**Kick-off memo: 20 kg collaborative palletizer**

Small packing companies still stack cartons by hand, and they can't find people to do it. We will build them a six-axis collaborative palletizer: a robot arm, its control cabinet and a short infeed roller conveyor, as one station. They run it themselves and pay for its repairs, so a fitter must be able to reach all drive electronics without taking the arm down. We plan 120 stations a year, in the middle price class.

**The work**
- Cartons of 400 x 300 x 250 mm arrive from the customer's line, whose rollers are 573 mm above the floor.
- The flange carries 20 kg, gripper included. The gripper is the customer's, 150 mm tall, and fits ISO 9409-1-50-4-M6.
- A pallet of 1200 x 1000 mm, 144 mm high, stands on either side. Its long side runs along the station, it is centred on the arm, and its near edge is 400 mm from the station's centre line.
- Stacks reach 1600 mm, and the next carton passes 100 mm above them.
- Six cartons a minute where the area is safeguarded, each placed within 1 mm.
- Without a fence it must be safe beside people (ISO 10218, ISO/TS 15066).

**The site**
- The station stands in the 800 mm lane between the pallets and is at most 1700 mm long.
- It weighs at most 320 kg. It moves to another line a few times a year, with a 100 kg shop hoist and no fork truck.
- Floors are level concrete. The halls are dry but dusty: IP54.
- Supply is single-phase 220 V, 2.5 kW.

**Our side**
We are a small machine builder. Tooling money covers simple tools only, nothing that needs thousands of parts to pay back. Two fitters assemble each station.

The designer's answer:

**How far and how high**

The farthest carton sets the arm's length. On the bottom layer its centre is 1250 mm out and 400 mm along, so 1312 mm from the arm's upright axis. Pallet, carton and gripper put the flange at 144 + 250 + 150 = 544 mm. Over a full stack the flange has to pass at 1600 + 100 + 250 + 150 = 2100 mm.

One way to cover these 1.3 m is a short arm on a lift. That adds a seventh drive, and its guides must carry the whole arm's moment. The other is a fixed post and a longer arm. With the mounting face at 1272 mm the shoulder axis (J2) is at 1512. An upper arm of 1000 and a forearm of 716 give 1716 mm from J2 to the wrist's pitch axis (J5). The flange is 138 mm beyond J5, so J5 is 830 mm below the shoulder at the far carton. The wrist runs 166 mm beside J1, which leaves 1302 mm to go outward: √(1302² + 830²) = 1544 mm, 90% of full stretch. Over the full stack it is 1491. The fixed post wins.

The forearm lies in a plane 191 mm beside the upper arm's, so the elbow folds until 20° are left between the links. J1 turns ±175°, and I point its dead zone between the conveyor-free end and one pallet, clear of both stacks.

**What the joints carry**

The worst case is full stretch, 1854 mm to the flange. The payload, taken at the flange, gives 20 × 9.81 × 1.854 = 364 N·m at J2. I estimate 52 kg of moving arm at a mean 0.8 m, another 408, so about 770 N·m. The elbow (J3) sees about 250.

The gear must be hollow for the cables and nearly free of play. A planetary gear with 3 arcminutes would let the flange wander 0.00087 × 1854 = 1.6 mm, more than the placing error allowed. I take strain wave reducers with frameless 48 V motors, in three sizes, each used twice, so the customer stocks three sets of spares.

- J1, J2: 8.5 N·m × 121 × 0.8 = 823 N·m, which the reducer limits to 790 rated, 1070 peak. J2 needs 770, so close that the moving arm has to be weighed before release. J1 lifts nothing; at full stretch I estimate 130 kg·m² for arm and load and another 60 for the rotor and wave generator seen through the gear, so 790 N·m gives 4 rad/s² and 120°/s in 0.5 s.
- J3, J4: 2.9 × 121 × 0.8 = 280 N·m. J3 needs 250. J4, the forearm's roll, needs under 100 even with a carton held out sideways, but the forearm hangs on its output bearing, so it shares the elbow's module.
- J5, J6: 1.3 × 101 × 0.8 = 105, rated 100 N·m. A carton held level, with its centre 275 mm beyond the flange, asks 81 of J5. J6 mostly spins cartons.

J2's brake holds 14 N·m on the rotor, where 770 / 121 = 6.4 comes back. A crossed roller bearing takes each output's tilting moment; the supplier must confirm its rating. J1's is tilted hardest: the twelve M8 screws on its 140 mm circle see at most 4 × 1070 / (12 × 0.14) = 2.5 kN each. The large output flanges are 42CrMo4, as their radial M6 screws engage only 7.5 mm; the others are 6061. The upper arm's root has threads just as short in cast aluminium, and those are to be load-tested.

The upper arm is 98 mm across at its waist with a 6 mm wall. Even J2's peak of 1070 N·m there gives 1 070 000 / 37 600 = 28 MPa, where sand-cast A356-T6 stands about 60 in fatigue.

**A narrow station that wants to fall over**

A sheet cabinet can't hold this arm steady. A 140 x 140 x 6 post therefore runs up through it from a welded chassis, and the cabinet's top is cut clear of the post's head. The post lets the flange sink 0.78 mm at full stretch (770 N·m × 1.05 m / EI = 0.42 mrad); a 120 x 5 tube would give 1.5.

The levelling feet stand only 190 mm either side of the middle. The weight of cabinet, arm and payload holds back 255 × 9.81 × 0.19 = 475 N·m, less than 770. Ballast would need about 160 kg just to break even and would break the mass limit. So I bolt the station down. Each foot has a lug beside the chassis, where the floor is drilled through it for an M12 anchor. If one foot took J2's whole peak it would see 1070 / 0.38 = 2.8 kN, against its 5 kN. The anchor sits 50 mm outside the spindle and 20 mm inside the lug's end, so it is pried with 2.8 × 70 / 20 = 9.8 kN, against its 12; the customer has yet to confirm that the floor is thick and strong enough. A beam under the deck's lip can take long outriggers, which are not part of this build.

For a move, the arm is lifted a little, unplugged under its foot and hoisted off, and the cabinet rolls on its casters. Slack in the harness allows 200 mm of lift before the plug is pulled. A hand under a hanging 85 kg arm could be crushed, so a spacer frame carries the foot 150 mm up while the plug is pulled or put in; the hoist stays hooked on and keeps the arm from tipping. The frame is a slotted 8 mm plate with four welded posts. It is slid in by a grip that stays outside the foot, and sits over the mounting plate's dowels, with its 12 mm pins in the foot's bolt holes. To pass the dowels it needs 150 + 12 + 8 = 170 of the 200 mm. Between moves it hangs under the conveyor on two screws.

**Shapes that 120 a year can pay for**

The six T-shaped joint housings, both links and the foot are A356 sand castings, each round one core, machined only where other parts seat, seal or screw on. Milling them from solid would cut away most of the block, and dies would not pay back. The caps are PC-ABS, 3 mm thick with 1.5° of draft, from simple moulds. Carriers, end plates and encoder housings are turned from bar. Chassis tubes are sawn; plates and cabinet sheets are laser-cut, so they need no press tools.

Against dust, a lip seal runs at each turning seam, O-rings lie at the fixed spigots, and sponge under the caps is squeezed from 4 to 2.8 mm.

**Cables through the middle**

A tube fixed to the output flange runs through each rotor, so no wire touches the fast shaft. The smallest liner has a 14 mm bore. The bus plug is 12.4 mm over its corners and each power wire ends in its own lug, so a finished harness passes one end after another. Each joint has its drive board right under its cap, and four screws open it.

Two contactors in series cut drives, brakes and motor rollers; encoders and gripper keep their supply. The brakes have a 24 V core of their own.

**Feeding cartons to one taught point**

The conveyor has twelve 50 mm rollers at 60 mm pitch, so a 300 mm length always rests on five. Two are motor rollers and drive the others by round belts. A 6 mm blade with a rubber buffer stands in the 10 mm gap between two rollers and stops the carton. Sideways nothing locates it yet: a 300 mm width has 464 - 300 = 164 mm of play, so a pusher toward the near side plate must be added. A tie screws the conveyor to the deck, so the pick point can't creep.

**Putting it together**

Rotor, motor, brake and reducer are built as a cartridge on the bench and slid into the housing from its output end; encoder housing and board follow from the cap's end. Chassis and cabinet are finished and anchored, then the foot goes on and the arm is joined outward, the harness threaded as it grows. Radial screws hold each seam. The encoder rings sit on set screws, so a joint comes apart again.

**Check against the brief**

The model still lacks the safety-rated limits of travel, speed and torque.

- 20 kg: met with the flange facing down, as in stacking: at the farthest carton J2 holds 20 × 9.81 × 1.302 = 255 N·m for the load and at most 408 for the arm, 663 of its 790. With arm and flange stretched out level, the carton's centre 275 mm beyond the flange adds 54: J2 would need 824 of 790 and J3 304 of 280, so the controller has to be made to bar every pose in which a joint would hold more than its rated torque. Even with the load at the flange, full stretch leaves only 300 N·m of J2's peak for acceleration. Motor heat in the shut housing is to be tested.
- Both pallets, all layers: met, 1544 of 1716 mm at the worst carton.
- Six a minute: to be tested. Without a safeguard the arm keeps to 250 mm/s, and the 1.6 m to the far corner and back alone takes 13 s, so there six a minute is out of reach.
- Placing within 1 mm: missed until the conveyor also aligns the carton sideways; after that, to be tested.
- Safe beside people: missed so far. There are no hard stops; the controller limits travel, and a second one on each drive board checks position, speed and current and can cut the torque and set the brake. But the limits it holds are not yet safety-rated functions, so a fault could drive a joint into someone. Before release their values, the checks between the two controllers and the stopping distances have to be worked out and proven to ISO 10218. Contact forces are to be tested.
- Lane and length: met, 666 of 800 mm over the outrigger beam's plugs and 1473 of 1700 mm.
- Mass: met by estimate, 285 of 320 kg; arm 85 of the hoist's 100 kg. Both are to be weighed.
- Moving without a fork truck: met, but only with the arm off, the 50 kg conveyor disconnected and lifted separately, the old anchors driven flush with the floor, and new holes drilled.
- 2.5 kW: to be tested. The supplies could deliver 3000 + 480 W, so the controller plans each move to keep the mains within 2500 W.
- IP54: to be tested.
- Gripper flange and 573 mm roller height: met, with four M6 on a 50 mm circle, and 548 + 25 = 573 mm.
- Electronics reached in place: met, under each cap.
- Price class, simple tooling and assembly by two fitters: not costed. Parts, patterns, cap moulds and the fitters' hours have to be worked out before release.

design.py (build123d, millimetres) builds the pieces and their assembly, and ends with product, the parts list, where each made piece names the folder of its shop programs. Its other words: bodies: what moves as one, the first standing still; joins: how the copies of a body hold; joints: a tree, each at 0 in the pose drawn; couples: gears, screws, belts and cables; cables: drawn only; order: each copy with the way it comes from, and how far; show: about six seconds of the product at work; stands: false if it is held, hung or bolted down; mounted: what a wall, door or bench holds; yearly: how many are made in a year; spec: the ratings, loads, sizes and flows of such a product; drives: what moves each axis; tools: tool points with their payload. Part 1 of 5:

FILE: design.py
"""Six-axis 20 kg collaborative palletizer on a castered control cabinet, with its infeed roller conveyor."""
import math
from dataclasses import dataclass
from functools import cache

from build123d import *


# ---------------------------------------------------------------- threads and fits
PITCH = {3: 0.5, 4: 0.7, 5: 0.8, 6: 1.0, 8: 1.25, 10: 1.5, 12: 1.75, 16: 2.0}
CLEARANCE = {3: 3.4, 4: 4.5, 5: 5.5, 6: 6.6, 8: 9.0, 10: 11.0, 12: 13.5}
CAP_HEAD = {3: 5.5, 4: 7.0, 5: 8.5, 6: 10.0, 8: 13.0, 10: 16.0, 12: 18.0}
BUTTON_HEAD = {4: 7.6, 5: 9.5, 6: 10.5, 8: 14.0}
SINK_RATIO = 2.24  # ISO 10642 head over thread
SINK_BELOW = 0.5  # countersunk heads lie this far under the skin
SLIP = 0.06  # pilots and spigots, off the shaft
CLOSE = 0.02  # pilots that centre the rotor and the encoders, off the shaft: the mean play of H6/h5, fine turned and gauged
GRIP = 0.04  # wave generator and brake hub, on ground seats
PIN_GRIP = 0.02  # dowels, in reamed holes
BEARING_GRIP = 0.016  # k5 seats
BOND = 0.06  # glue line, on the diameter
LEAD = 0.5  # lead-in chamfer
EDGE_BREAK = 0.3  # cut edges that a hand can meet are dressed before they are bent, welded or coated
DRILL_POINT = 0.3  # of the diameter, at 118 degrees
HOLE_FLOOR, CORE_SHIFT = 1, 1  # a spigot's screw holes stay shut toward the inside: the least metal under the drill's point, and so much more in a cored wall

# ---------------------------------------------------------------- arm
MOUNT_Z = 1272  # mounting face above the floor
SHOULDER_HEIGHT = 240
UPPER_ARM = 1000
FOREARM = 716
FLANGE_REACH = 138
ARM_TURN = -36  # the forearm's bearing, from the conveyor's line
SEAM = 1  # gap between a housing and the port that turns against it

# Sizes common to the three joint modules; z runs from the housing's front face to its cap
SPLINE_FRONT = 8
PILOT = 3
SEAM_SEAL_Z, SLEEVE, SLEEVE_GRIP = 2.5, (0.5, 9), 0.08  # the seam's lip seal runs on a hardened sleeve: wall, width
SPIGOT_CORD, SPIGOT_REBATE, TIP_GAP = 1.5, (2.1, 1.2), 0.2  # each spigot is sealed on its end face and passes the screw holes untouched; a link's tip stays clear of the ledge
LEDGE_THICK = 4  # a socket's floor, on which the spigot's O-ring seals
KEY_PIN, KEY_OUT, KEY_AT = (4, 10), 4, 3  # each spigot is clocked by a radial pin that stands so far out, so far in from the socket's mouth
KEY_NOTCH, ZERO_NOTCH = (4.05, 6), 2  # the pin's notch; a gauge laid in it and in the housing's shallow notch sets the joint's zero
CARRIER_PIN, CARRIER_PIN_OUT, PLATE_PIN, PLATE_PIN_IN, PLATE_PIN_ANGLE, PIN_PLAY = (4, 16), 4, (3, 16), 6, 15, 0.1  # the cartridge goes together, and into its housing, one way only
REDUCER_PIN_HOLE = 4.3  # the pin only clocks the reducer, which its pilot centres: ISO 273 fine
FLEX_RECESS, FLEX_PILOT = 2, 1.5  # the carrier centres in the flexspline's rim, and its own rim is free in the housing
SEAL_WIDTH, BEARING_WIDTH, TAIL_WIDTH = 5, 7, 4
SPRING_ROOM = 1.2  # the rear rotor bearing is clamped and takes the wave generator's thrust; the front one floats on a wave spring
END_TURNS, COIL_ROOM, END_PLATE = 4, 1, 10  # the potted end turns stay so far from the carrier's floor and from the end plate
PLATE_SCREWS, BRAKE_SCREWS, READER_SCREWS, PILLARS = 6, 3, 3, 4
RING_SEAT, RING_HUB, RING_GAP, RING_THICK, SET_SCREW = 21, 5, 1.5, 3, (3, 4)  # the encoder rings, from the end plate
READ_GAP, READ_HEAD = 0.7, 1.2
BELL_STEP, BELL_RIM, BELL_BACK, BELL_HOLE, BELL_SLOT, BELL_ANGLES = 27, 36, 41, 3.5, 8, (30, 150, 210, 330)  # the encoder housing, from the end plate
BRAKE_LEAD, HUB_TEETH = 12, (6, 4)  # where the coil's lead leaves; count and width
PILLAR_LENGTHS, PILLAR_STUDS, READER_THICK, PAD_THICK = (8, 15), (5, 6), 1.6, 3.5
BOARD_THICK = 2.4  # stiff enough for a key on its screw terminals
TIE_WIDTH, TIE_HOLE, TIE_ROOM, PLUG_ROOM = 3.6, 3.2, 5, 8  # a cable tie stands between the wires' bend and their lugs, or their plug
BUS_PLUG, BUS_CABLE = (21, 8.5, 9), 4  # Nano-Fit 2 x 3, mated: along, across, high; 12.4 over its corners, so it passes the smallest liner
BUS_PEGS, BUS_PEG = (10.3, 5), 1.7  # its header's two pegs: behind the plug's end, and apart; their holes
SIGNAL_SOCKET, BRAKE_SOCKET_X = (6, 10, 5), -10
FUSE_AT, FUSE_PEG = (-35.1, 17), 2.4  # the peg of the medium board's fuse holder
FACE_CORD, FACE_GROOVE = 1.5, (2.1, 1.2)  # the O-rings that shut the reducer's grease in, inside both rings of screws: the groove's width and depth
BRAKE_GRIP = 10  # brake body under the heads of its screws
CAP_WALL, CAP_EDGE, CAP_DRAFT, CAP_WELL, CAP_FLOOR, CAP_PILOT, CAP_WASHER = 3, 10, 1.5, 7.4, 3, (6.6, 2), (3.2, 7, 0.5)
CAP_RIB, RIB_ANGLE, RIB_PLAY, RIB_REACH = (8, 1.6), 35, 1, 5  # the ribs' feet stand inside the housing's rim and take a push on the cap
CAP_BLEND, ROOT_BLEND = 1.5, 1  # inside corners: under the step, and at the roots of ribs and bosses, where more would sink the skin
GASKET, GASKET_GAP = 4, 2.8  # the sponge under the caps, free and fitted: squeezed by 30%
NECK_START, BARREL_BLEND = 24, 32  # the barrel swells from here; radius between its flats and its rounds


@dataclass(frozen=True)
class Terminal:
    """A REDCUBE screw terminal, soldered through the drive board."""
    thread: int
    side: float
    high: float
    pitch: float  # from one to its neighbour
    amps: int
    pins: int  # along each side

    name = property(lambda t: f"M{t.thread} terminal")
    hole = property(lambda t: t.thread + 0.3)


@dataclass(frozen=True)
class Lug:
    """A ring lug to DIN 46234. Each power wire ends in its own, so that a finished harness passes the hollow shafts one end after another."""
    name: str
    terminal: Terminal
    section: float  # mm2
    wire: float
    length: float  # from the middle of the ring
    barrel: tuple  # bore, length
    sheet: float

    ring = property(lambda lug: 2 * lug.terminal.thread)
    axis = property(lambda lug: lug.sheet + lug.barrel[0] / 2)


TERMINALS = M5_TERMINAL, M4_TERMINAL = Terminal(5, side=10, high=6, pitch=13.6, amps=85, pins=3), Terminal(4, side=7, high=4, pitch=10.6, amps=50, pins=2)
TERMINAL_PIN, TERMINAL_PIN_HOLE = (1.1, 3.5), 1.85  # square, long
LUGS = M5_HEAVY, M5_LIGHT, M4_HEAVY, M4_LIGHT, M4_SIGNAL = (Lug("M5 heavy lug", M5_TERMINAL, 10, 5, 16, (4.5, 8), 1.1), Lug("M5 light lug", M5_TERMINAL, 6, 4, 15, (3.6, 6), 1),
                                                            Lug("M4 heavy lug", M4_TERMINAL, 6, 4, 14, (3.6, 6), 1), Lug("M4 light lug", M4_TERMINAL, 2.5, 3, 12, (2.3, 5), 0.8),
                                                            Lug("M4 signal lug", M4_TERMINAL, 0.5, 1.6, 12, (1.6, 5), 0.8))


@dataclass(frozen=True)
class Size:
    """One size of joint module: a hat-type strain wave reducer, frameless motor, brake and two encoders."""
    name: str
    barrel: float  # housing diameter at the seam
    wall: float
    reducer: float  # outside of the crossed roller bearing, and the spigot of the output flange
    race: float
    spline: float  # outside of the circular spline
    teeth: float  # pitch diameter
    spline_end: float
    race_end: float
    diaphragm_end: float
    seat: float  # the housing's shoulder
    throat: float
    throat_end: float
    ring_screw: tuple  # thread, length, bolt circle, count
    flange_screw: tuple  # thread, length, bolt circle, count
    seam_screw: tuple  # thread, length, count
    spigot: float  # how far the output flange stands out
    web: float
    dish: float
    carrier: float
    stator: float
    gap: float  # stator bore
    stack: float
    shaft: float
    shaft_bore: float
    bearing: float
    tube: tuple  # outside, bore
    tail: tuple  # the tube's bearing: bore, outside
    brake: tuple  # diameter, length
    pillar_circle: float
    wire: float  # harness and phase wires
    port_lug: Lug  # the heaviest that comes by the cable way
    shaft_lug: Lug
    motor_lug: Lug
    motor_at: float  # the phases' terminals, from the axis
    face_rings: tuple  # inside diameters: under the circular spline, and on the flexspline's rim
    pad: tuple  # the thermal pad under the bridge: width, and from y to y
    ratio: int

    stack_start = property(lambda s: s.seat + COIL_ROOM + END_TURNS)
    stack_end = property(lambda s: s.stack_start + s.stack)
    plate_front = property(lambda s: s.stack_end + END_TURNS + COIL_ROOM)
    carrier_end = property(lambda s: s.plate_front + PILOT)
    plate_end = property(lambda s: s.carrier_end + END_PLATE)
    plate_rim = property(lambda s: s.plate_end - PILOT)
    rear_bearing = property(lambda s: s.plate_end - BEARING_WIDTH)
    ring_seat = property(lambda s: s.plate_end + RING_SEAT)
    track = property(lambda s: s.ring_seat + RING_HUB + RING_GAP + RING_THICK)  # face of the encoder rings
    reader = property(lambda s: s.track + READ_GAP + READ_HEAD)
    reader_d = property(lambda s: s.shaft + 38)
    ring_hub = property(lambda s: s.tail[0] + 2 * SET_SCREW[1])
    tail_bearing = property(lambda s: s.track + RING_HUB + 0.5)
    tube_end = property(lambda s: s.tail_bearing + TAIL_WIDTH)
    bell_rim = property(lambda s: s.plate_end + BELL_RIM)
    bell_back = property(lambda s: s.plate_end + BELL_BACK)
    board = property(lambda s: s.bell_rim + PILLAR_LENGTHS[0])
    board_top = property(lambda s: s.board + BOARD_THICK)
    pillar_top = property(lambda s: s.board_top + PILLAR_LENGTHS[1])
    board_d = property(lambda s: s.pillar_circle + 14)
    board_bore = property(lambda s: s.tube[1] + 4)
    seal = property(lambda s: s.shaft + 7)
    land = property(lambda s: s.reducer - 10)  # the track of the seam's seal
    flex_recess = property(lambda s: s.race - 4)
    tube_seat = property(lambda s: s.tube[0] - 2)
    tube_grip = property(lambda s: round(0.0022 * s.tube_seat, 2))
    dish_floor = property(lambda s: SPLINE_FRONT - s.web)
    seam_z = property(lambda s: -(s.spigot + 2 * SEAM) / 2)
    lane = property(lambda s: (s.carrier + s.barrel) / 4 - s.wall / 2)  # the cable way round the motor
    bend = property(lambda s: 4 * s.wire)
    mouth = property(lambda s: s.lane - s.bend - 1)
    notch = property(lambda s: 4 * s.wire + 2)


LARGE = Size("Large", barrel=204, wall=5.5, reducer=190, race=164, spline=158, teeth=116, spline_end=30, race_end=61, diaphragm_end=64, seat=72, throat=162, throat_end=91,
             ring_screw=(6, 50, 178, 18), flange_screw=(8, 45, 140, 12), seam_screw=(6, 14, 16), spigot=20, web=12, dish=158, carrier=148, stator=132, gap=94, stack=40,
             shaft=45, shaft_bore=36, bearing=58, tube=(32, 26), tail=(30, 37), brake=(104, 20), pillar_circle=128,
             wire=5, port_lug=M5_HEAVY, shaft_lug=M5_HEAVY, motor_lug=M5_LIGHT, motor_at=60, face_rings=(122, 164), pad=(76, 33, 44), ratio=121)  # size 45
MEDIUM = Size("Medium", barrel=154, wall=5, reducer=142, race=118, spline=114, teeth=82, spline_end=23, race_end=46, diaphragm_end=49, seat=56, throat=118, throat_end=73,
              ring_screw=(5, 40, 132, 12), flange_screw=(5, 35, 100, 16), seam_screw=(5, 14, 12), spigot=18, web=11, dish=114, carrier=108, stator=94, gap=66, stack=30,
              shaft=35, shaft_bore=28, bearing=47, tube=(27, 21), tail=(25, 32), brake=(76, 18), pillar_circle=92,
              wire=4, port_lug=M5_HEAVY, shaft_lug=M5_LIGHT, motor_lug=M4_LIGHT, motor_at=42.4, face_rings=(87, 119), pad=(48, 21.5, 29), ratio=121)  # size 32
SMALL = Size("Small", barrel=122, wall=4.5, reducer=110, race=92, spline=88, teeth=64, spline_end=21, race_end=40, diaphragm_end=43, seat=48, throat=92, throat_end=61,
             ring_screw=(4, 30, 102, 12), flange_screw=(4, 30, 77, 16), seam_screw=(4, 12, 12), spigot=15, web=10, dish=87, carrier=84, stator=72, gap=48, stack=24,
             shaft=30, shaft_bore=22, bearing=42, tube=(21, 16), tail=(20, 27), brake=(62, 16), pillar_circle=74,
             wire=3, port_lug=M4_HEAVY, shaft_lug=M4_LIGHT, motor_lug=M4_LIGHT, motor_at=34.6, face_rings=(67, 91), pad=(38, 17, 21.5), ratio=101)  # size 25
SIZES = (LARGE, MEDIUM, SMALL)


@dataclass(frozen=True)
class Socket:
    """A bore that takes a spigot, held by a ring of radial countersunk screws."""
    outside: float
    bore: float
    depth: float
    screw: tuple  # thread, length, count
    screw_in: float  # from the mouth

    ledge = property(lambda p: p.bore - 8)
    engaged = property(lambda p: p.screw[1] - (p.outside - p.bore) / 2 + SINK_BELOW)


def seam_socket(s):
    return Socket(s.barrel, s.reducer, s.spigot - SEAM, s.seam_screw, -s.seam_z - SEAM)


ARM_ROOT = Socket(180, 166, 22, (6, 14, 12), 11)
ARM_TIP = Socket(134, 122, 20, (5, 12, 12), 10)
FOREARM_TIP = Socket(92, 81, 20, (4, 12, 8), 10)


@dataclass(frozen=True)
class Housing:
    """A T-shaped joint housing with its cap: z along the joint's axis, x along the side port."""
    name: str
    size: Size
    port_z: float
    port_length: float
    port: Socket
    long: float  # the section under the cap is a circle of this size with two flats
    swell_end: float
    parting: tuple  # (x, z) where the cap's rim leaves its low level, and where it reaches its high one
    face: float  # the cap's outer face
    mark: float  # where the zero notch lies on the front rim
    neck: tuple = ()  # (x, diameter) of a port that flares into the barrel
    step: tuple = ()  # (x, depth) of a step in the cap's face
    backed: bool = False  # the socket reaches into the barrel's wall, which is thickened to a flat inside, so that the ledge runs all round

    wide = property(lambda h: h.size.barrel + 1)
    ledge_back = property(lambda h: h.port_length - h.port.depth - LEDGE_THICK)


BASE = Housing("Base", LARGE, 112, 122, seam_socket(LARGE), 210, 90, ((-70, 172), (60, 222)), 262, 90)
SHOULDER = Housing("Shoulder", LARGE, 92, 130, ARM_ROOT, 228, 120, ((-40, 150), (85, 188)), 204, 270, backed=True)
ELBOW = Housing("Elbow", MEDIUM, 88, 125, ARM_TIP, 190, 108, ((-35, 124), (70, 164)), 184, 0, step=(-60, 6))
ROLL = Housing("Roll", MEDIUM, 80, 102, seam_socket(MEDIUM), 166, 90, ((-10, 136), (50, 163)), 192, 0)
PITCH_JOINT = Housing("Pitch", SMALL, 64, 135, FOREARM_TIP, 128, 60, ((0, 92), (48, 132)), 164, 180, neck=((0, 119), (30, 116), (60, 104), (85, 95), (110, 92)))
WRIST = Housing("Wrist", SMALL, 64, 77, seam_socket(SMALL), 128, 60, ((6, 84), (54, 132)), 178, 0)
HOUSINGS = (BASE, SHOULDER, ELBOW, ROLL, PITCH_JOINT, WRIST)

FOOT_SQUARE, FOOT_FLANGE, FOOT_CORNER, FOOT_ROOT, FOOT_WALL = 218, 20, 12, 212, 7
FOOT_HEIGHT = SHOULDER_HEIGHT - BASE.port_z - SEAM
FOOT_BOLTS, FOOT_SEATS, FOOT_DOWEL = 184, (232, 1.5), (8, 97, 75)  # bolt square; where and how deep the corners are faced; dowel diameter, x, y
DOWEL_PLAYS, FOOT_WASHER = (0.03, 0.3), (13, 24, 2.5)  # one dowel locates, the other clocks
FOOT_RING, FOOT_REBATE = (200, 2), 1.5  # O-ring under the foot
FOOT_PAD, SERVICE_Z, SERVICE_HOLE, SERVICE_SCREWS, SERVICE_DEPTH = (107.5, 56, 76), 50, 24, 32, 14  # the pad's face, width, top
ROUND_PLUG, ROUND_THREAD = (15, 32), (12, 1, 8)  # M12 connectors to IEC 61076-2-101: body and its length; thread, pitch and length
UPPER_ARM_LENGTH = UPPER_ARM - SHOULDER.port_length - ELBOW.port_length
UPPER_ARM_ROWS = ((0, ARM_ROOT.outside), (30, 147), (75, 118), (170, 104), (420, 98), (620, 106), (700, 122), (UPPER_ARM_LENGTH, ARM_TIP.outside))  # along, diameter
FOREARM_LENGTH = FOREARM - ROLL.port_z - SEAM - PITCH_JOINT.port_length
FOREARM_ROWS = ((26, MEDIUM.barrel), (55, 136), (100, 108), (170, 96), (280, 92.5), (390, 92), (FOREARM_LENGTH, FOREARM_TIP.outside))
TUBE_WALL, SPIGOT_WALL = 6, 15
COLLAR, TOOL_SPIGOT = 38, Socket(SMALL.reducer, 96, 15, (4, 12, 6), 7.5)
TOOL_FLANGE = FLANGE_REACH - WRIST.port_z - COLLAR
TOOL_D, TOOL_CIRCLE, TOOL_RECESS, TOOL_PIN, TOOL_HOLLOW = 76, 50, (31.5, 6), 6, (60, 18)  # ISO 9409-1-50-4-M6
TOOL_SOCKET_Z = -10

# ---------------------------------------------------------------- base and cabinet
CASTER_HEIGHT, PLATE, BASE_TUBE = 100, 10, (40, 60, 3)
DECK_Z = CASTER_HEIGHT + 2 * PLATE + BASE_TUBE[1]
BASE_X, BASE_WIDTH, LIP = (-108, 532), 420, 60
BASE_LENGTH, BASE_MIDDLE = BASE_X[1] - BASE_X[0], sum(BASE_X) / 2
CASTER_PLATE, CASTER_INSET, CASTER_SCREWS = (70, 100, 5), (40, 52), ((-27, 27), (-10, 42))
WHEEL, WHEEL_AT, FOOT_AT = (63, 26), (14, 17, 34), -32
FOOT_THREAD, FOOT_BASE = 16, (52, 8)
ANCHOR, ANCHOR_AT, ANCHOR_LUG = 12, 50, (40, 12)  # each foot's lug stands out beside the chassis, where the floor is drilled through it: thread, reach, width and thickness
BEAM, BEAM_LENGTH, KNOB_Y = (60, 4), 660, 185  # the socket for the long outriggers, which are left off
RIVET_NUT = (11, 18, 7)  # M8: outside, length, plain part
BEAM_X = BASE_X[0] - BEAM[0] / 2 - 1
PEDESTAL, HEAD_PLATE, HEAD_BOLTS, HARNESS_HOLE = (140, 6), (196, 20), 84, 60
MOUNT_PLATE = (210, 22)
CROSS_TUBE_X, PLUG_WELD, PLUG_WELD_Y = (PEDESTAL[0] / 2, 0), (12, 50), (-120, 0, 120)  # under the pedestal's front wall and under its gussets
BASE_SOCKET, BASE_SOCKET_SCREWS, BASE_PLUG = (76, 3, 20), 62, (50, 40, 36)  # the arm's connector, inside its foot: flange, its thickness, depth below it
HEAD_Z = MOUNT_Z - MOUNT_PLATE[1]
PEDESTAL_LENGTH = HEAD_Z - HEAD_PLATE[1] - DECK_Z
GUSSET, GROMMET_Z, GROMMET_HOLE = (66, 200, 8), (1100, 1050), 25
CABINET_X, CABINET_WIDTH, CABINET_TOP, SHEET = (-125, 525), 300, HEAD_Z - 2, 2
SLOPE_X, SLOPE, CREST_R, NOSE_R, RETURN_FLANGE, FLANGE_HOLES = 125, 28, 30, 90, 24, (15, 110)
PANEL_INSET, PANEL_R, PANEL_CORNER, PANEL_RIM, PANEL_SHEET, PANEL_LAP = (28, 52, 40, 48), 45, 6, (8, 2), 1.5, 28  # back, top, front, bottom
FOAM, FOAM_GAP, FOAM_WIDTH = 3, 2, 4  # the cabinet's gaskets, free and fitted; the width of all
COVER, COVER_Z, COVER_OPENING, COVER_SCREWS = (256, 390), 1000, (200, 340), (236, 370)  # on the back
EARTH_STUD, PANEL_STUD, BACK_STUD, COVER_STUD = (5, 12), (440, 290), (-90, 300), (80, -100)
SCREEN, SCREEN_AT, SCREEN_BODY, SCREEN_SCREWS = (236, 250, 10), 172, (196, 210, 40), (216, 230)
VENTS, VENT_AT = (7, 30, 8), 335  # count, pitch, diameter
FAN_Z, FAN_OPENING, FAN_SCREWS = (410, 730), (100, 128), (116, 144)
BACK_FITTINGS = {"Mains inlet": (105, 450, 32), "Stop gland": (105, 400, 16), "Conveyor gland": (105, 360, 16), "Signal gland": (105, 320, 16),
                 "Safeguard socket": (105, 280, 16)}  # y, z, hole; the leads pass under the rollers
CONTROLS, CONTROL_HOLE = {"Isolator": 35, "Stop": 305, "Release": 355, "Reset": 395}, 22.4  # on the far side, beside the screen: how far down the slope
REGULATOR_AT, REGULATOR_SCREWS = (-40, 480), 56  # below the rollers, and clear of the inlet
BACKPLATE_Y, BACKPLATE_X, BACKPLATE_Z, BACKPLATE_SHEET, BACKPLATE_FLANGE = 40, (PEDESTAL[0] / 2, 450), (240, 1000), 3, 36
BACKPLATE_BOLTS, CLINCH_NUT = (300, 620, 940), (5.4, 0.9, 7.9, 2)  # M4: shank and its length, body and its height
RAIL, RAIL_AT = (360, 35, 7.5), (268, 560)  # EN 60715 top-hat rail
BOXES = {"Drive supply": (185, 830, 178, 278, 64), "Controller": (365, 830, 150, 260, 60), "Mains filter": (125, 350, 60, 110, 45), "Backup supply": (215, 350, 100, 120, 80),
         "Brake chopper": (350, 350, 150, 100, 50)}  # x, z, wide, high, deep
RAIL_UNITS = {"Breaker": (108, 36, 86, 70), "Logic supply": (163, 70, 130, 125), "Fuse module": (213, 25, 90, 95), "Backup fuses": (236, 18, 90, 95), "Safety relay": (269, 45, 99, 114),
              "Contactor": (315, 45, 80, 85), "Earth terminal": (410, 48, 60, 45), "Brake terminal": (441, 12, 90, 60)}  # x, wide, high, deep
CONTACTOR_PITCH = 47  # the second stands beside the first

# ---------------------------------------------------------------- conveyor
CONVEYOR_X, CONVEYOR_LENGTH, CONVEYOR_WIDTH = -565, 740, 470
SIDE_Z, SIDE_SHEET, SIDE_FLANGE = (265, 645), 3, 50
ROLLERS, ROLLER_PITCH, ROLLER_D, ROLLER_Z, AXLE_D = 12, 60, 50, 548, 12
MOTOR_ROLLERS, ZONE = (0, 8), 6
AXLE_LENGTH = CONVEYOR_WIDTH - 2 * SIDE_SHEET
BELT_D, BELT_ROOT, BELT_Y = 4, 40, (-206, -192)
GUIDE, GUIDE_Z, GUIDE_SCREWS, GUIDE_SINK = (70, 10), 592, (290, 625), 0.1
SPARE_HOLES = ((-226, 475, 6), (-106, 475, 4), (-48, 475, 6), (74, 475, 4), (64, 342, 6), (311, 342, 6), (352, 547, 4), (352, 579, 4))  # in the near side plate: x, z, thread
EYE_X, EYE_Z, EYE, EYE_SCREWS = (-240, 60), 578, (32, 24, 11), 25.4
LEG, LEG_X, LEG_Y, LEG_PLUG = (30, 40, 2), 340, 210, 4
LEG_PLATE, LEG_SCREWS, LEG_GUSSET = (72, 48, 8), 18, (28, 4)
LEG_LENGTH = SIDE_Z[0] - LEG_PLATE[2] - LEG_PLUG
BRACE = (30, 50, 2)
BRACE_Z = DECK_Z - BRACE[1] / 2
TIE, TIE_Y, TIE_SCREWS = (102, 80, 8), 100, (-150, 50)  # holds the conveyor to the deck: x and spacing of its screws
SPACER, SPACER_HIGH, SPACER_WAY = (224, 8), 150, 90  # the frame that carries the arm's foot while its plug is pulled: side and thickness of its plate, height under the foot, slot for the plug
SPACER_GRIP, SPACER_POST = (64, 110, 32), (20, 12, 12)  # how far the grip stands out, and its slot; diameters of post and pin, and the pin's length
SHELF, SHELF_SCREWS = (62, 180, 8), 114  # the spacer frame hangs under it between moves; its screws' heads leave the way to the tie's screws free
JUNCTION, JUNCTION_AT = (110, 60, 30), (120, 400)
BLADE, BLADE_AT, BLADE_SCREWS = (200, 138, 6), (4 * ROLLER_PITCH, -80, 465), (80, 15)  # the cartons' stop rises between two rollers, behind the guide: x, y and its lower edge; its screws' pitch and height
STOP_BEAM, STOP_BEAM_SCREWS, STOP_BEAM_ENGAGED = (16, 50), 32, 13  # carries the blade from side plate to side plate, under the rollers
BUFFER, BUFFER_SCREWS = (200, 25, 20), 160
STOP_BOX, STOP_AT, STOP_SCREWS, STOP_GLAND_Z = (68, 53), (-300, 605), 48, 470  # on the far side plate, at the infeed end

UP = (Align.CENTER, Align.CENTER, Align.MIN)
DOWN = (Align.CENTER, Align.CENTER, Align.MAX)
FLIP = Rot(180, 0, 0)


# ================================================================ sketches, hole patterns and hole features
def frame(origin, z_dir, x_dir=None):
    return Plane(origin=origin, z_dir=z_dir, x_dir=x_dir).location


def chamfered(points):
    """A closed outline whose corners (u, v, size) are cut off by that size."""
    out = []
    for before, corner, after in zip([points[-1], *points], points, [*points[1:], points[0]]):
        if len(corner) == 2:
            out.append(corner)
            continue
        for other in (before, after):
            share = corner[2] / math.dist(corner[:2], other[:2])
            out.append((corner[0] + (other[0] - corner[0]) * share, corner[1] + (other[1] - corner[1]) * share))
    return out


def half_section(points, plane=Plane.XZ):
    """The sketch of a turned shape, from its corners (radius, z)."""
    with BuildSketch(plane) as sketch:
        with BuildLine():
            Polyline(*chamfered(points), close=True)
        make_face()
    return sketch.sketch


def ring_section(bore, outside, z0, z1, edge=LEAD):
    return half_section([(bore / 2, z0, edge), (outside / 2, z0, edge), (outside / 2, z1, edge), (bore / 2, z1, edge)])


def circle_of(count, diameter, z, start=0.0, facing=1):
    """Places on a bolt circle; each z axis points out of the face, toward the screw's head."""
    return [Rot(0, 0, start + 360 * k / count) * Pos(diameter / 2, 0, z) * (FLIP if facing < 0 else Pos()) for k in range(count)]


def round_of(count, diameter, z):
    """Places round a barrel, their z axes pointing outward."""
    return [Rot(0, 0, 360 * (k + 0.5) / count) * Pos(diameter / 2, 0, z) * Rot(0, 90, 0) for k in range(count)]


def grid_of(xs, ys, z=0.0):
    return [Pos(x, y, z) for x in xs for y in ys]


def pair(span):
    return (-span / 2, span / 2)


def socket_screws(p, diameter=None):
    """The radial screws of a socket whose mouth lies on z = 0 and whose bore runs down."""
    return round_of(p.screw[2], diameter or p.outside - 2 * SINK_BELOW, -p.screw_in)


def drill(places, diameter, depth):
    with Locations(*places):
        Cylinder(diameter / 2, depth, align=DOWN, mode=Mode.SUBTRACT)


def drill_pointed(places, diameter, depth):
    drill(places, diameter, depth)
    with Locations(*(place * Pos(0, 0, -depth) for place in places)):
        Cone(0, diameter / 2, DRILL_POINT * diameter, align=DOWN, mode=Mode.SUBTRACT)


def drill_dressed(places, diameter, depth):
    """A hole that stays open, its mouth broken."""
    drill(places, diameter, depth)
    with Locations(*places):
        Cone(diameter / 2, diameter / 2 + EDGE_BREAK, EDGE_BREAK, align=DOWN, mode=Mode.SUBTRACT)


def tap_depths(thread, engaged):
    """Full thread and full drill diameter for a screw that goes in so far."""
    return engaged + 2 * PITCH[thread], engaged + 4 * PITCH[thread]


def tap_blind(places, thread, engaged):
    tapped, drilled = tap_depths(thread, engaged)
    drill(places, thread - PITCH[thread], drilled)
    drill(places, thread, tapped)


def rebate_corners(bore, tip, way, short=0.0):
    """The seat of a spigot's O-ring, going out along way toward a tip that stays so far short of the socket's ledge."""
    root, back = bore / 2 - SPIGOT_REBATE[0], tip - way * (SPIGOT_REBATE[1] - short)
    return [((bore - SLIP) / 2, back, LEAD), (root, back), (root, tip, 0.3)]


def key_seat(p, mouth):
    """Where the pin stands on the spigot that goes into the socket with that mouth."""
    return mouth * Pos(p.bore / 2, 0, -KEY_AT) * Rot(0, 90, 0)


def key_hole(p, mouth):
    drill_pointed([key_seat(p, mouth)], KEY_PIN[0] - PIN_GRIP, KEY_PIN[1] - KEY_OUT)


def key_notch(p, mouth, depth=KEY_NOTCH[1]):
    with Locations(mouth * Pos((p.outside + p.bore) / 4, 0)):
        Box((p.outside - p.bore) / 2 + 2, KEY_NOTCH[0], 2 * depth, mode=Mode.SUBTRACT)


def countersink(p, mouth=Pos()):
    """Clearance holes and 90 degree seats through the wall of a socket."""
    thread, head = p.screw[0], SINK_RATIO * p.screw[0]
    places = [mouth * place for place in socket_screws(p, p.outside + 4)]
    drill(places, CLEARANCE[thread], (p.outside - p.bore) / 2 + 3)
    top = head / 2 + SINK_BELOW + 2
    with Locations(*places):
        Cone(1, top, top - 1, align=DOWN, mode=Mode.SUBTRACT)


# ================================================================ joint module, made pieces
def ring_screws(s, z):
    return circle_of(s.ring_screw[3], s.ring_screw[2], z, 15, -1)


def flange_screws(s, z):
    return circle_of(s.flange_screw[3], s.flange_screw[2], z, 0, -1)


def plate_screws(s, z):
    return circle_of(PLATE_SCREWS, (s.carrier + s.stator) / 2, z)


def brake_screws(s, z):
    return circle_of(BRAKE_SCREWS, s.brake[0] - 11, z)


def pillars(s, z):
    return circle_of(PILLARS, s.pillar_circle, z, 45)


def seam_holes(s):
    return round_of(s.seam_screw[2], s.reducer, s.seam_z)


def bell_screws(s, z):
    return [Rot(0, 0, angle) * Pos((s.carrier + s.stator) / 4, 0, z) for angle in BELL_ANGLES]


def reader_screws(s, z, facing=1):
    return circle_of(READER_SCREWS, s.reader_d - 6, z, 0, facing)


def carrier_pin(s, z, facing=1):
    """Midway between two ring screws."""
    return circle_of(1, s.ring_screw[2], z, 15 + 180 / s.ring_screw[3], facing)


def plate_pin(s, z, facing=1):
    return circle_of(1, (s.carrier + s.stator) / 2, z, PLATE_PIN_ANGLE, facing)


SEAM_MOUTH = Pos(0, 0, -SEAM)
TOOL_MOUTH = Pos(0, 0, -COLLAR) * FLIP


def ring_engagement(s):
    return s.ring_screw[1] - (s.seat - s.spline_end - PILOT)


def output_flange_outline(s, collar=0):
    """Spigot, seat of the wear sleeve, register round the circular spline, seal pocket, seat of the cable tube, dish."""
    spigot, land, pocket = (s.reducer - SLIP) / 2, (s.land + SLEEVE_GRIP) / 2 - SLEEVE[0], s.seal / 2 - 1.5
    nose, floor, front = SPLINE_FRONT + PILOT, SPLINE_FRONT - SEAL_WIDTH, -(collar or s.spigot)
    tip = [(spigot, front, 1)] if collar else rebate_corners(s.reducer, front, -1)[::-1]
    mouth = [(s.dish / 2, front + TOOL_SPIGOT.depth, LEAD), (TOOL_SPIGOT.bore / 2, front + TOOL_SPIGOT.depth), (TOOL_SPIGOT.bore / 2, front, LEAD)] if collar else [(s.dish / 2, front, LEAD)]
    return [*tip, (spigot, -SEAM / 2, 0.3), (land, -SEAM / 2), (land, nose, 1), (s.spline / 2, nose, LEAD), (s.spline / 2, SPLINE_FRONT),
            (pocket, SPLINE_FRONT, LEAD), (pocket, floor), (s.tube_seat / 2, floor, 0.3), (s.tube_seat / 2, s.dish_floor, 0.3), (s.dish / 2, s.dish_floor), *mouth]


def face_seats(s):
    """The middles of the two O-ring grooves' mouths, each z axis pointing out of its face: in the output flange, and in the motor carrier."""
    return Pos(0, 0, SPLINE_FRONT), Pos(0, 0, s.diaphragm_end) * FLIP


def face_groove(s, k):
    (wide, deep), middle = FACE_GROOVE, (s.face_rings[k] + FACE_CORD) / 2
    section = half_section([(middle - wide / 2, 0), (middle + wide / 2, 0), (middle + wide / 2, -deep), (middle - wide / 2, -deep)])
    revolve(face_seats(s)[k] * section, Axis.Z, mode=Mode.SUBTRACT)


def output_flange(s):
    with BuildPart() as flange:
        revolve(half_section(output_flange_outline(s)), Axis.Z)
        face_groove(s, 0)
        drill(flange_screws(s, s.dish_floor), CLEARANCE[s.flange_screw[0]], s.web)
        tap_blind(seam_holes(s), s.seam_screw[0], seam_socket(s).engaged)
        key_hole(seam_socket(s), SEAM_MOUTH)
    return flange.part


def make_wrist_collar():
    with BuildPart() as collar:
        revolve(half_section(output_flange_outline(SMALL, COLLAR)), Axis.Z)
        face_groove(SMALL, 0)
        drill(flange_screws(SMALL, SMALL.dish_floor), CLEARANCE[SMALL.flange_screw[0]], SMALL.web)
        countersink(TOOL_SPIGOT, TOOL_MOUTH)
        key_notch(TOOL_SPIGOT, TOOL_MOUTH)
    return collar.part


def tool_flange_outline():
    spigot, top = (TOOL_SPIGOT.bore - SLIP) / 2, TOOL_SPIGOT.depth
    return [(0, -TOOL_FLANGE + TOOL_RECESS[1]), (TOOL_RECESS[0] / 2, -TOOL_FLANGE + TOOL_RECESS[1]), (TOOL_RECESS[0] / 2, -TOOL_FLANGE, LEAD), (TOOL_D / 2, -TOOL_FLANGE, 4), (TOOL_D / 2, 0),
            (spigot, 0, LEAD), *rebate_corners(TOOL_SPIGOT.bore, top, 1), (TOOL_HOLLOW[0] / 2, top, LEAD), (TOOL_HOLLOW[0] / 2, -TOOL_HOLLOW[1]), (0, -TOOL_HOLLOW[1])]


TOOL_HOLES = circle_of(4, TOOL_CIRCLE, -TOOL_FLANGE, 45, -1)
TOOL_PIN_HOLE = circle_of(1, TOOL_CIRCLE, -TOOL_FLANGE, 0, -1)
TOOL_SOCKET = frame((TOOL_D / 2 - 1, 0, TOOL_SOCKET_Z), (1, 0, 0))
TOOL_SCREWS = [FLIP * place for place in socket_screws(TOOL_SPIGOT, TOOL_SPIGOT.bore)]


def make_tool_flange():
    with BuildPart() as flange:
        revolve(half_section(tool_flange_outline()), Axis.Z)
        tap_blind(TOOL_HOLES, 6, 9)
        drill(TOOL_PIN_HOLE, TOOL_PIN, 7)
        tap_blind(TOOL_SCREWS, TOOL_SPIGOT.screw[0], TOOL_SPIGOT.engaged)
        key_hole(TOOL_SPIGOT, FLIP)
        drill([TOOL_SOCKET * Pos(0, 0, 2)], 13, 2)  # spot face for the tool socket
        drill([TOOL_SOCKET], 8, 9)
    return flange.part


def motor_carrier_outline(s):
    """Hub with seal and bearing seats, pilot in the flexspline, flange behind it, cup for the stator."""
    hub, nose, lip, rim = s.bearing / 2 + 6, s.seat - 16, s.seat - 14, s.reducer / 2 - 0.2
    pilot, face, floor = (s.flex_recess - CLOSE) / 2, s.diaphragm_end - FLEX_PILOT, s.seat - BEARING_WIDTH - SPRING_ROOM
    return [(s.shaft / 2 + 1, nose, 0.3), (hub, nose, LEAD), (hub, face), (pilot, face, 0.3), (pilot, s.diaphragm_end), (rim, s.diaphragm_end), (rim, s.seat, 1),
            (s.carrier / 2, s.seat), (s.carrier / 2, s.carrier_end, LEAD), (s.stator / 2, s.carrier_end, LEAD), (s.stator / 2, s.stack_start), (s.stator / 2 - 1.5, s.stack_start),
            (s.stator / 2 - 1.5, s.seat), (s.bearing / 2, s.seat, LEAD), (s.bearing / 2, floor), (s.seal / 2, floor, LEAD), (s.seal / 2, lip), (s.shaft / 2 + 1, lip)]


def motor_carrier(s):
    with BuildPart() as carrier:
        revolve(half_section(motor_carrier_outline(s)), Axis.Z)
        face_groove(s, 1)
        drill(ring_screws(s, s.diaphragm_end), CLEARANCE[s.ring_screw[0]], s.seat - s.diaphragm_end)
        tap_blind(plate_screws(s, s.carrier_end), 3, 6)
        drill(carrier_pin(s, s.seat), CARRIER_PIN[0] - PIN_GRIP, s.seat - s.diaphragm_end)
        drill(plate_pin(s, s.carrier_end), PLATE_PIN[0] - PIN_GRIP, PLATE_PIN_IN)
        with Locations(*grid_of((0,), pair(s.stator), s.stack_end - 1)):  # notches for the thermistor's lead and the phase wires
            Box(s.notch, 24, 12, align=UP, mode=Mode.SUBTRACT)
    return carrier.part


def end_plate_outline(s):
    """A pilot on each face, for the carrier and the encoder housing; the brake shuts the bearing in its seat."""
    pilot = (s.stator - CLOSE) / 2
    return [(s.seal / 2, s.plate_front, LEAD), (pilot, s.plate_front, LEAD), (pilot, s.carrier_end), (s.carrier / 2, s.carrier_end), (s.carrier / 2, s.plate_rim, LEAD), (pilot, s.plate_rim),
            (pilot, s.plate_end, LEAD), (s.bearing / 2, s.plate_end, LEAD), (s.bearing / 2, s.rear_bearing), (s.seal / 2, s.rear_bearing)]


def end_plate(s):
    with BuildPart() as plate:
        revolve(half_section(end_plate_outline(s)), Axis.Z)
        drill(plate_screws(s, s.plate_rim), CLEARANCE[3], END_PLATE - PILOT)
        drill(bell_screws(s, s.plate_rim), 3, END_PLATE - PILOT)
        drill(plate_pin(s, s.plate_rim), PLATE_PIN[0] + PIN_PLAY, END_PLATE - PILOT)
        drill(brake_screws(s, s.plate_end), 3, END_PLATE + PILOT)
    return plate.part


def encoder_housing_outline(s):
    """A bell over the brake: it centres the reader and the cable tube's bearing, carries the drive board and takes its heat to the end plate."""
    ceiling, step, boss, seat, room = s.reader + READER_THICK, s.plate_end + BELL_STEP, s.pillar_circle / 2 - 3.5, (s.tail[1] + CLOSE) / 2, s.ring_hub / 2 + 1
    return [(s.stator / 2, s.plate_rim, LEAD), (s.carrier / 2, s.plate_rim, LEAD), (s.carrier / 2, s.bell_rim, LEAD), (boss, s.bell_rim), (boss, s.bell_back, LEAD),
            (seat - 1.2, s.bell_back, 0.2), (seat - 1.2, s.tube_end), (seat, s.tube_end), (seat, s.tail_bearing, 0.3), (room, s.tail_bearing), (room, ceiling, 0.3),
            (s.reader_d / 2, ceiling), (s.reader_d / 2, step, LEAD), (s.stator / 2, step)]


def bell_slots(s):
    """Angle and depth of the slots in its skirt: over the end plate's screws, for the reader's lead and for the brake's."""
    return {**{360 * k // PLATE_SCREWS: 4 for k in range(PLATE_SCREWS)}, 180: PILOT + BELL_STEP - 1, 270: PILOT + BRAKE_LEAD + 4}


def encoder_housing(s):
    with BuildPart() as bell:
        revolve(half_section(encoder_housing_outline(s)), Axis.Z)
        for angle, depth in bell_slots(s).items():
            with Locations(Rot(0, 0, angle) * Pos((s.carrier + s.stator) / 4, 0, s.plate_rim)):
                Box((s.carrier - s.stator) / 2 + 2, BELL_SLOT, depth, align=UP, mode=Mode.SUBTRACT)
        drill(bell_screws(s, s.bell_rim), BELL_HOLE, PILOT + BELL_RIM)
        drill(plate_pin(s, s.plate_rim, -1), PLATE_PIN[0] + PIN_PLAY, PILOT + 1)
        drill(reader_screws(s, s.bell_back), 3, s.bell_back - s.reader - READER_THICK)
        tap_blind(pillars(s, s.bell_rim), 3, PILLAR_STUDS[0])
    return bell.part


def rotor_shaft_outline(s):
    """From the nose: seal land, wave generator, seal and front bearing, collar, rotor, rear bearing, brake hub, encoder ring."""
    r, bore, nose, tail = s.shaft / 2, s.shaft_bore / 2, SPLINE_FRONT - SEAL_WIDTH + 1, s.ring_seat + RING_HUB
    journal, hub, ring, cam = r + BEARING_GRIP / 2, r - 1 + GRIP / 2, r - 1.5 - CLOSE / 2, SPLINE_FRONT + PILOT + 1
    return [(bore, nose, 0.3), (r - 1.5, nose, LEAD), (r - 1.5, cam - LEAD), (hub, cam + LEAD), (hub, s.spline_end - 1), (journal, s.spline_end - 1, 0.3), (journal, s.seat), (r + 2.5, s.seat, 0.3),
            (r + 2.5, s.stack_start, 0.3), (r + 1.5, s.stack_start), (r + 1.5, s.rear_bearing, 0.3), (journal, s.rear_bearing), (journal, s.plate_end - 0.3, 0.3), (hub, s.plate_end - 0.3),
            (hub, s.ring_seat), (ring, s.ring_seat), (ring, tail, 0.3), (bore, tail, 0.3)]


def rotor_shaft(s):
    with BuildPart() as shaft:
        revolve(half_section(rotor_shaft_outline(s)), Axis.Z)
    return shaft.part


def cable_tube_outline(s):
    """Pressed into the output flange to a square shoulder; the tail slides through the encoder ring and the bearing."""
    outside, bore, shoulder, ring = s.tube[0] / 2, s.tube[1] / 2, SPLINE_FRONT - SEAL_WIDTH, s.track - RING_THICK
    seat, tail = (s.tube_seat + s.tube_grip) / 2, (s.tail[0] - CLOSE) / 2
    return [(bore, s.dish_floor, 0.3), (seat, s.dish_floor, 0.3), (seat, shoulder), (outside, shoulder), (outside, ring), (tail, ring), (tail, s.tube_end, 0.3), (bore, s.tube_end, 0.3)]


def cable_tube(s):
    with BuildPart() as tube:
        revolve(half_section(cable_tube_outline(s)), Axis.Z)
    return tube.part


def terminal_pins(t):
    span = t.side - TERMINAL_PIN[0]
    row = [span * (k / (t.pins - 1) - 0.5) for k in range(t.pins)]
    return [Pos(x, y) for x in row for y in row if x or y]


def drive_board(s):
    with BuildPart() as board:
        with BuildSketch():
            Circle(s.board_d / 2)
            Circle(s.board_bore / 2, mode=Mode.SUBTRACT)
        extrude(amount=BOARD_THICK)
        drill(pillars(s, BOARD_THICK), 3.2, BOARD_THICK)
        drill(tie_places(s, BOARD_THICK) + bus_tie_places(s, BOARD_THICK), TIE_HOLE, BOARD_THICK)
        for kind, place in terminals(s, BOARD_THICK):
            drill([place], kind.hole, BOARD_THICK)
            drill([place * pin for pin in terminal_pins(kind)], TERMINAL_PIN_HOLE, BOARD_THICK)
        drill([socket * Pos(-BUS_PEGS[0], y) for socket in bus_sockets(s, BOARD_THICK) for y in pair(BUS_PEGS[1])], BUS_PEG, BOARD_THICK)
        if s is MEDIUM:
            drill([Pos(*FUSE_AT, BOARD_THICK)], FUSE_PEG, BOARD_THICK)
    return board.part


# ================================================================ housings, caps and links
def barrel_section(h, inset=0.0, z=0.0):
    """A circle with two flats and blended corners."""
    with BuildSketch(Plane.XY.offset(z)) as sketch:
        Circle(h.long / 2 - inset)
        Rectangle(2 * h.long, h.wide - 2 * inset, mode=Mode.INTERSECT)
        fillet([v for v in sketch.vertices() if abs(v.Y) > 1], BARREL_BLEND - inset)
    return sketch.sketch


def swell_section(h, inset=0.0, front=0.0):
    """The barrel seen from the side: round at the seam, swelling to its long size."""
    r0, r1, top = h.size.barrel / 2 - inset, h.long / 2 + 0.5 - inset, h.face + 60
    with BuildSketch(Plane.XZ) as sketch:
        with BuildLine():
            Polyline((r1, h.swell_end), (r1, top), (0, top), (0, front), (r0, front), (r0, NECK_START))
            Spline((r0, NECK_START), (r1, h.swell_end), tangents=((0, 1), (0, 1)))
        make_face()
    return sketch.sketch


def port_mouth(h):
    return frame((h.port_length, 0, h.port_z), (1, 0, 0), (0, 1, 0))


def zero_mark(h):
    return Rot(0, 0, h.mark) * FLIP


def port_section(h, stock=0.0):
    """The side port's outside, along x from the joint's axis."""
    r, end = h.port.outside / 2, h.port_length + stock
    with BuildSketch(Plane.XY.offset(h.port_z)) as sketch:
        with BuildLine():
            if h.neck:
                rows = [(x, d / 2) for x, d in h.neck]
                Spline(*rows, tangents=((1, 0), (1, 0)))
                Polyline(rows[-1], (end, r), (end, 0), (0, 0), rows[0])
            else:
                Polyline((0, 0), (0, r - 1.5), (h.port_length - h.port.depth - 2, r), (end, r), (end, 0), close=True)
        make_face()
    return sketch.sketch


def port_room_section(h, stock=0.0):
    """The side port's inside: a ledge behind the spigot, then an even wall."""
    ledge, start, end = h.port.ledge / 2, h.ledge_back, h.port_length + 1 + stock
    rows = [(x, d / 2 - h.size.wall - 0.5) for x, d in h.neck[1:-1]] or [(20, h.port.outside / 2 - h.size.wall - 1.5), (start - 10, h.port.outside / 2 - h.size.wall - 0.5)]
    return half_section([(rows[0][0], 0), *rows, (start, ledge), (end, ledge), (end, 0)], Plane.XY.offset(h.port_z))


def above_parting(h, lift=0.0):
    """All that lies on the cap's side of the rim, from lift off it."""
    (x0, z0), (x1, z1) = h.parting
    back = lift * math.tan(math.atan2(z1 - z0, x1 - x0) / 2)
    with BuildPart() as above:
        extrude(half_section([(-h.long, z0 + lift), (x0 - back, z0 + lift), (x1 - back, z1 + lift), (h.long, z1 + lift), (h.long, h.face + 80), (-h.long, h.face + 80)]), h.long, both=True)
    return above.part


def housing_skin(h, stock=0.0):
    with BuildPart() as skin:
        extrude(barrel_section(h, z=-stock), h.face + stock)
        revolve(swell_section(h, front=-stock), Axis.Z, mode=Mode.INTERSECT)
        revolve(port_section(h, stock), Axis((0, 0, h.port_z), (1, 0, 0)))
    return skin.part


def housing_room(h, stock=0.0, prints=0.0):
    """The cored room: reducer bore, throat, motor room, and the port, which opens behind the throat."""
    s, bore, far = h.size, h.size.reducer / 2 - stock, h.long
    with BuildPart() as port:
        revolve(port_room_section(h, prints), Axis((0, 0, h.port_z), (1, 0, 0)))
        with BuildSketch(Plane.XY.offset(-10)):
            Circle(s.barrel / 2 - 0.5)
            Rectangle(s.barrel * 0.55, 2 * far)
        extrude(amount=s.throat_end + 10, mode=Mode.SUBTRACT)
    with BuildPart() as room:
        extrude(barrel_section(h, s.wall, s.throat_end), h.face + prints - s.throat_end)
        revolve(swell_section(h, s.wall), Axis.Z, mode=Mode.INTERSECT)
        if h.backed:
            split(bisect_by=Plane.YZ.offset(h.ledge_back), keep=Keep.BOTTOM)
        revolve(half_section([(0, -1 - prints), (bore, -1 - prints), (bore, s.seat - stock), (s.throat / 2, s.seat - stock), (s.throat / 2, s.throat_end - 3), (s.throat / 2 + 4, s.throat_end + 1), (0, s.throat_end + 1)]), Axis.Z)
        add(port.part)
    return room.part


def socket_section(p):
    """The bore of a socket with its lead-in, the mouth on z = 0."""
    return half_section([(0, 1), (p.bore / 2 + 1 + LEAD, 1), (p.bore / 2, -LEAD), (p.bore / 2, -p.depth), (0, -p.depth)])

def housing(h):
    s = h.size
    with BuildPart() as shell:
        add(housing_skin(h))
        add(above_parting(h), mode=Mode.SUBTRACT)
        fillet(shell.edges(Select.NEW), EDGE_BREAK)  # the milled rim is filed before it is painted
        add(housing_room(h), mode=Mode.SUBTRACT)
        Cone(s.reducer / 2 + 1, s.reducer / 2 - 1, 2, align=UP, mode=Mode.SUBTRACT)  # lead-in for the seal
        revolve(port_mouth(h) * socket_section(h.port), Axis((0, 0, h.port_z), (1, 0, 0)), mode=Mode.SUBTRACT)
        tap_blind(ring_screws(s, s.seat), s.ring_screw[0], ring_engagement(s))
        drill_pointed(carrier_pin(s, s.seat, -1), CARRIER_PIN[0] + PIN_PLAY, CARRIER_PIN_OUT + 1)
        countersink(h.port, port_mouth(h))
        key_notch(h.port, port_mouth(h))
        key_notch(seam_socket(s), zero_mark(h), ZERO_NOTCH)
    return shell.part


def cap_dome(h, inset=0.0):
    """The cap's outside or, with an inset, its inside, drafted from the rim's low level."""
    low, top = h.parting[0][1], h.face - inset
    with BuildPart() as dome:
        extrude(barrel_section(h, inset, low), top - low, taper=CAP_DRAFT)
        fillet(dome.edges().group_by(Axis.Z)[-1], h.step[1] if h.step and inset else CAP_EDGE - inset)
        if h.step:
            x, depth = h.step[0] + inset / 2, h.step[1]
            extrude(half_section([(-h.long, top - depth), (x - depth / 2, top - depth), (x + depth / 2, top + depth), (-h.long, top + depth)]), h.long, both=True, mode=Mode.SUBTRACT)
            if inset:
                fillet(dome.edges(Select.NEW), CAP_BLEND)
    return dome.part


def tapered(diameter, high):
    """A post or a core pin that widens upward by 0.6 of the cap's draft."""
    return Solid.make_cone(diameter / 2, diameter / 2 + high * math.tan(math.radians(0.6 * CAP_DRAFT)), high)


def cap_wells(h):
    """The rooms of the four screws: a well for the head, and the hole in its floor."""
    s, floor = h.size, h.size.pillar_top + CAP_FLOOR
    return [place * (Pos(0, 0, floor) * tapered(CAP_WELL, h.face - floor + 1) + Solid.make_cylinder(CLEARANCE[3] / 2, CAP_FLOOR + 1, Plane.XY.offset(s.pillar_top))) for place in pillars(s, 0)]


def cap_rib(h, angle):
    """A drafted rib up the cap's wall, and its foot, which leads into the housing."""
    (x0, z0), (x1, z1) = h.parting
    reach = h.long / 2 - h.size.wall - RIB_PLAY
    low = z0 + (z1 - z0) * min(1, max(0, (reach * math.cos(math.radians(angle)) - x0) / (x1 - x0))) - RIB_REACH
    with BuildPart() as rib:
        with BuildSketch(Plane.XY.offset(low).rotated((0, 0, angle))):
            with Locations((reach, 0)):
                Rectangle(2 * CAP_RIB[0], CAP_RIB[1])
        extrude(amount=h.face - low, taper=-0.6)
    with BuildPart() as foot:
        add(rib.part)
        with Locations((0, 0, low)):
            Cone(reach - LEAD, reach + LEAD, 2 * RIB_REACH, align=UP, mode=Mode.INTERSECT)
    return rib.part, foot.part


def cap(h):
    s, foot = h.size, h.size.pillar_top - CAP_PILOT[1]
    ribs, feet = zip(*(cap_rib(h, turn + side * RIB_ANGLE) for turn in (0, 180) for side in (-1, 1)))
    bosses = [place * tapered(CAP_WELL + 3.6, h.face - foot - 1) for place in pillars(s, foot)]  # they seat over the pillars
    with BuildPart() as room:
        add(cap_dome(h, CAP_WALL))
        add([*ribs, *bosses], mode=Mode.SUBTRACT)
        fillet([root for root in room.edges(Select.NEW) if root.center().Z > h.parting[0][1] + LEAD], ROOT_BLEND)
    with BuildPart() as cover:
        add(cap_dome(h))
        add(above_parting(h, GASKET_GAP), mode=Mode.INTERSECT)
        add(room.part, mode=Mode.SUBTRACT)
        add([*feet, *bosses])
        with Locations(*pillars(s, foot)):
            Cone(CAP_PILOT[0] / 2 + LEAD, CAP_PILOT[0] / 2, CAP_PILOT[1], align=UP, mode=Mode.SUBTRACT)
        add(cap_wells(h), mode=Mode.SUBTRACT)
    return cover.part


def gasket(h):
    """Sponge strip on the housing's rim, drawn at its free thickness."""
    with BuildPart() as strip:
        extrude(barrel_section(h, 0.3), h.face)
        extrude(barrel_section(h, 0.3 + FOAM_WIDTH), h.face, mode=Mode.SUBTRACT)
        add(above_parting(h), mode=Mode.INTERSECT)
        add(above_parting(h, GASKET), mode=Mode.SUBTRACT)
    return strip.part


def link_section(rows, start, end):
    """A flowing outline through rows (along, diameter), closed by the corners before and after it."""
    curve = [(d / 2, z) for z, d in rows]
    with BuildSketch(Plane.XZ) as sketch:
        with BuildLine():
            Spline(*curve)
            Polyline(curve[-1], *chamfered([curve[-1], *end, *start, curve[0]])[1:])
        make_face()
    return sketch.sketch


def inner_rows(rows, start, end):
    """Rows one wall inside the given ones, between two places along the link."""
    outline = Edge.make_spline([(d / 2, z) for z, d in rows])
    inside = [outline @ (k / 30) + (outline % (k / 30)).rotate(Axis.Z, 90) * TUBE_WALL for k in range(31)]
    return [(p.Y, 2 * p.X) for p in inside if start < p.Y < end]


def spigot_corners(p, z, way):
    """From a link's shoulder at z out over its spigot, which seats on the shoulder."""
    tip = z + way * (p.depth - TIP_GAP)
    return [((p.bore - SLIP) / 2, z), *rebate_corners(p.bore, tip, way, TIP_GAP), (0, tip)]


def spigot_bore(p):
    return p.bore - 2 * SPIGOT_WALL


ARM_ROOT_MOUTH = Pos()
ARM_TIP_MOUTH = Pos(0, 0, UPPER_ARM_LENGTH) * Rot(0, 180, 0)
FOREARM_TIP_MOUTH = Pos(0, 0, FOREARM_LENGTH) * Rot(0, 0, -90) * FLIP


def spigot_holes(p, mouth):
    return [mouth * place for place in socket_screws(p, p.bore)]


def upper_arm_room(prints=0.0):
    root, tip, reach = spigot_bore(ARM_ROOT) / 2, spigot_bore(ARM_TIP) / 2, ARM_ROOT.depth + prints
    return link_section(inner_rows(UPPER_ARM_ROWS, 15, UPPER_ARM_LENGTH - 25), [(0, -reach), (root, -reach), (root, 4)], [(tip, UPPER_ARM_LENGTH - 2), (tip, UPPER_ARM_LENGTH + reach), (0, UPPER_ARM_LENGTH + reach)])


def make_upper_arm():
    with BuildPart() as arm:
        revolve(link_section(UPPER_ARM_ROWS, spigot_corners(ARM_ROOT, 0, -1)[::-1], spigot_corners(ARM_TIP, UPPER_ARM_LENGTH, 1)), Axis.Z)
        revolve(upper_arm_room(), Axis.Z, mode=Mode.SUBTRACT)
        for p, mouth in ((ARM_ROOT, ARM_ROOT_MOUTH), (ARM_TIP, ARM_TIP_MOUTH)):
            tap_blind(spigot_holes(p, mouth), p.screw[0], p.engaged)
            key_hole(p, mouth)
    return arm.part


def forearm_room(prints=0.0):
    root, tip, reach = seam_socket(MEDIUM).ledge / 2, spigot_bore(FOREARM_TIP) / 2, FOREARM_LENGTH + FOREARM_TIP.depth + prints
    return link_section(inner_rows(FOREARM_ROWS, 40, FOREARM_LENGTH - 30), [(0, -1 - prints), (root, -1 - prints), (root, 30)], [(tip, FOREARM_LENGTH - 4), (tip, reach), (0, reach)])


def make_forearm():
    with BuildPart() as arm:
        revolve(link_section(FOREARM_ROWS, [(0, 0), (MEDIUM.barrel / 2, 0)], spigot_corners(FOREARM_TIP, FOREARM_LENGTH, 1)), Axis.Z)
        revolve(forearm_room(), Axis.Z, mode=Mode.SUBTRACT)
        revolve(FLIP * socket_section(seam_socket(MEDIUM)), Axis.Z, mode=Mode.SUBTRACT)
        countersink(seam_socket(MEDIUM), FLIP)
        key_notch(seam_socket(MEDIUM), FLIP)
        key_hole(FOREARM_TIP, FOREARM_TIP_MOUTH)
        tap_blind(spigot_holes(FOREARM_TIP, FOREARM_TIP_MOUTH), FOREARM_TIP.screw[0], FOREARM_TIP.engaged)
    return arm.part


FOOT_MOUTH = Pos(0, 0, FOOT_HEIGHT)
FOOT_BOLT_PLACES = grid_of(pair(FOOT_BOLTS), pair(FOOT_BOLTS), FOOT_FLANGE - FOOT_SEATS[1])
DOWEL_PLACES = [Pos(side * FOOT_DOWEL[1], side * FOOT_DOWEL[2]) for side in (-1, 1)]
SERVICE_PLACE = Pos(FOOT_PAD[0], 0, SERVICE_Z) * Rot(0, -1, 0) * frame((0, 0, 0), (1, 0, 0), (0, 1, 0))  # leans with the draft
SERVICE_HOLES = [SERVICE_PLACE * place for place in grid_of(pair(SERVICE_SCREWS), pair(SERVICE_SCREWS))]


def foot_skin(stock=0.0):
    """Square flange, cone and socket pad; the stock lies under the flange and over the rim."""
    with BuildPart() as skin:
        with BuildSketch(Plane.XY.offset(-stock)):
            RectangleRounded(FOOT_SQUARE + 0.07 * stock, FOOT_SQUARE + 0.07 * stock, FOOT_CORNER + 0.035 * stock)
        extrude(amount=FOOT_FLANGE + stock, taper=2)
        rim = LARGE.barrel / 2
        lean = (FOOT_ROOT / 2 - rim) / (FOOT_HEIGHT - FOOT_FLANGE)
        revolve(half_section([(0, 1), (FOOT_ROOT / 2 + 1.5, 1), (FOOT_ROOT / 2 + 1.5, FOOT_FLANGE), (FOOT_ROOT / 2, FOOT_FLANGE + 3), (rim - lean * stock, FOOT_HEIGHT + stock), (0, FOOT_HEIGHT + stock)]), Axis.Z)
        with BuildSketch(Plane(SERVICE_PLACE)):
            with Locations((0, FOOT_FLANGE - SERVICE_Z - 4)):
                Trapezoid(FOOT_PAD[1], FOOT_PAD[2] - FOOT_FLANGE + 4, 88, align=(Align.CENTER, Align.MIN))
        extrude(amount=-14)
    return skin.part


def foot_room(prints=0.0):
    ledge, under = seam_socket(LARGE).ledge / 2, FOOT_HEIGHT - LARGE.spigot - 4
    return half_section([(0, -1 - prints), (FOOT_ROOT / 2 - FOOT_WALL, -1 - prints), (FOOT_ROOT / 2 - FOOT_WALL, FOOT_FLANGE), (LARGE.barrel / 2 - FOOT_WALL + 1, under - 10), (ledge, under), (ledge, FOOT_HEIGHT + 1 + prints), (0, FOOT_HEIGHT + 1 + prints)])
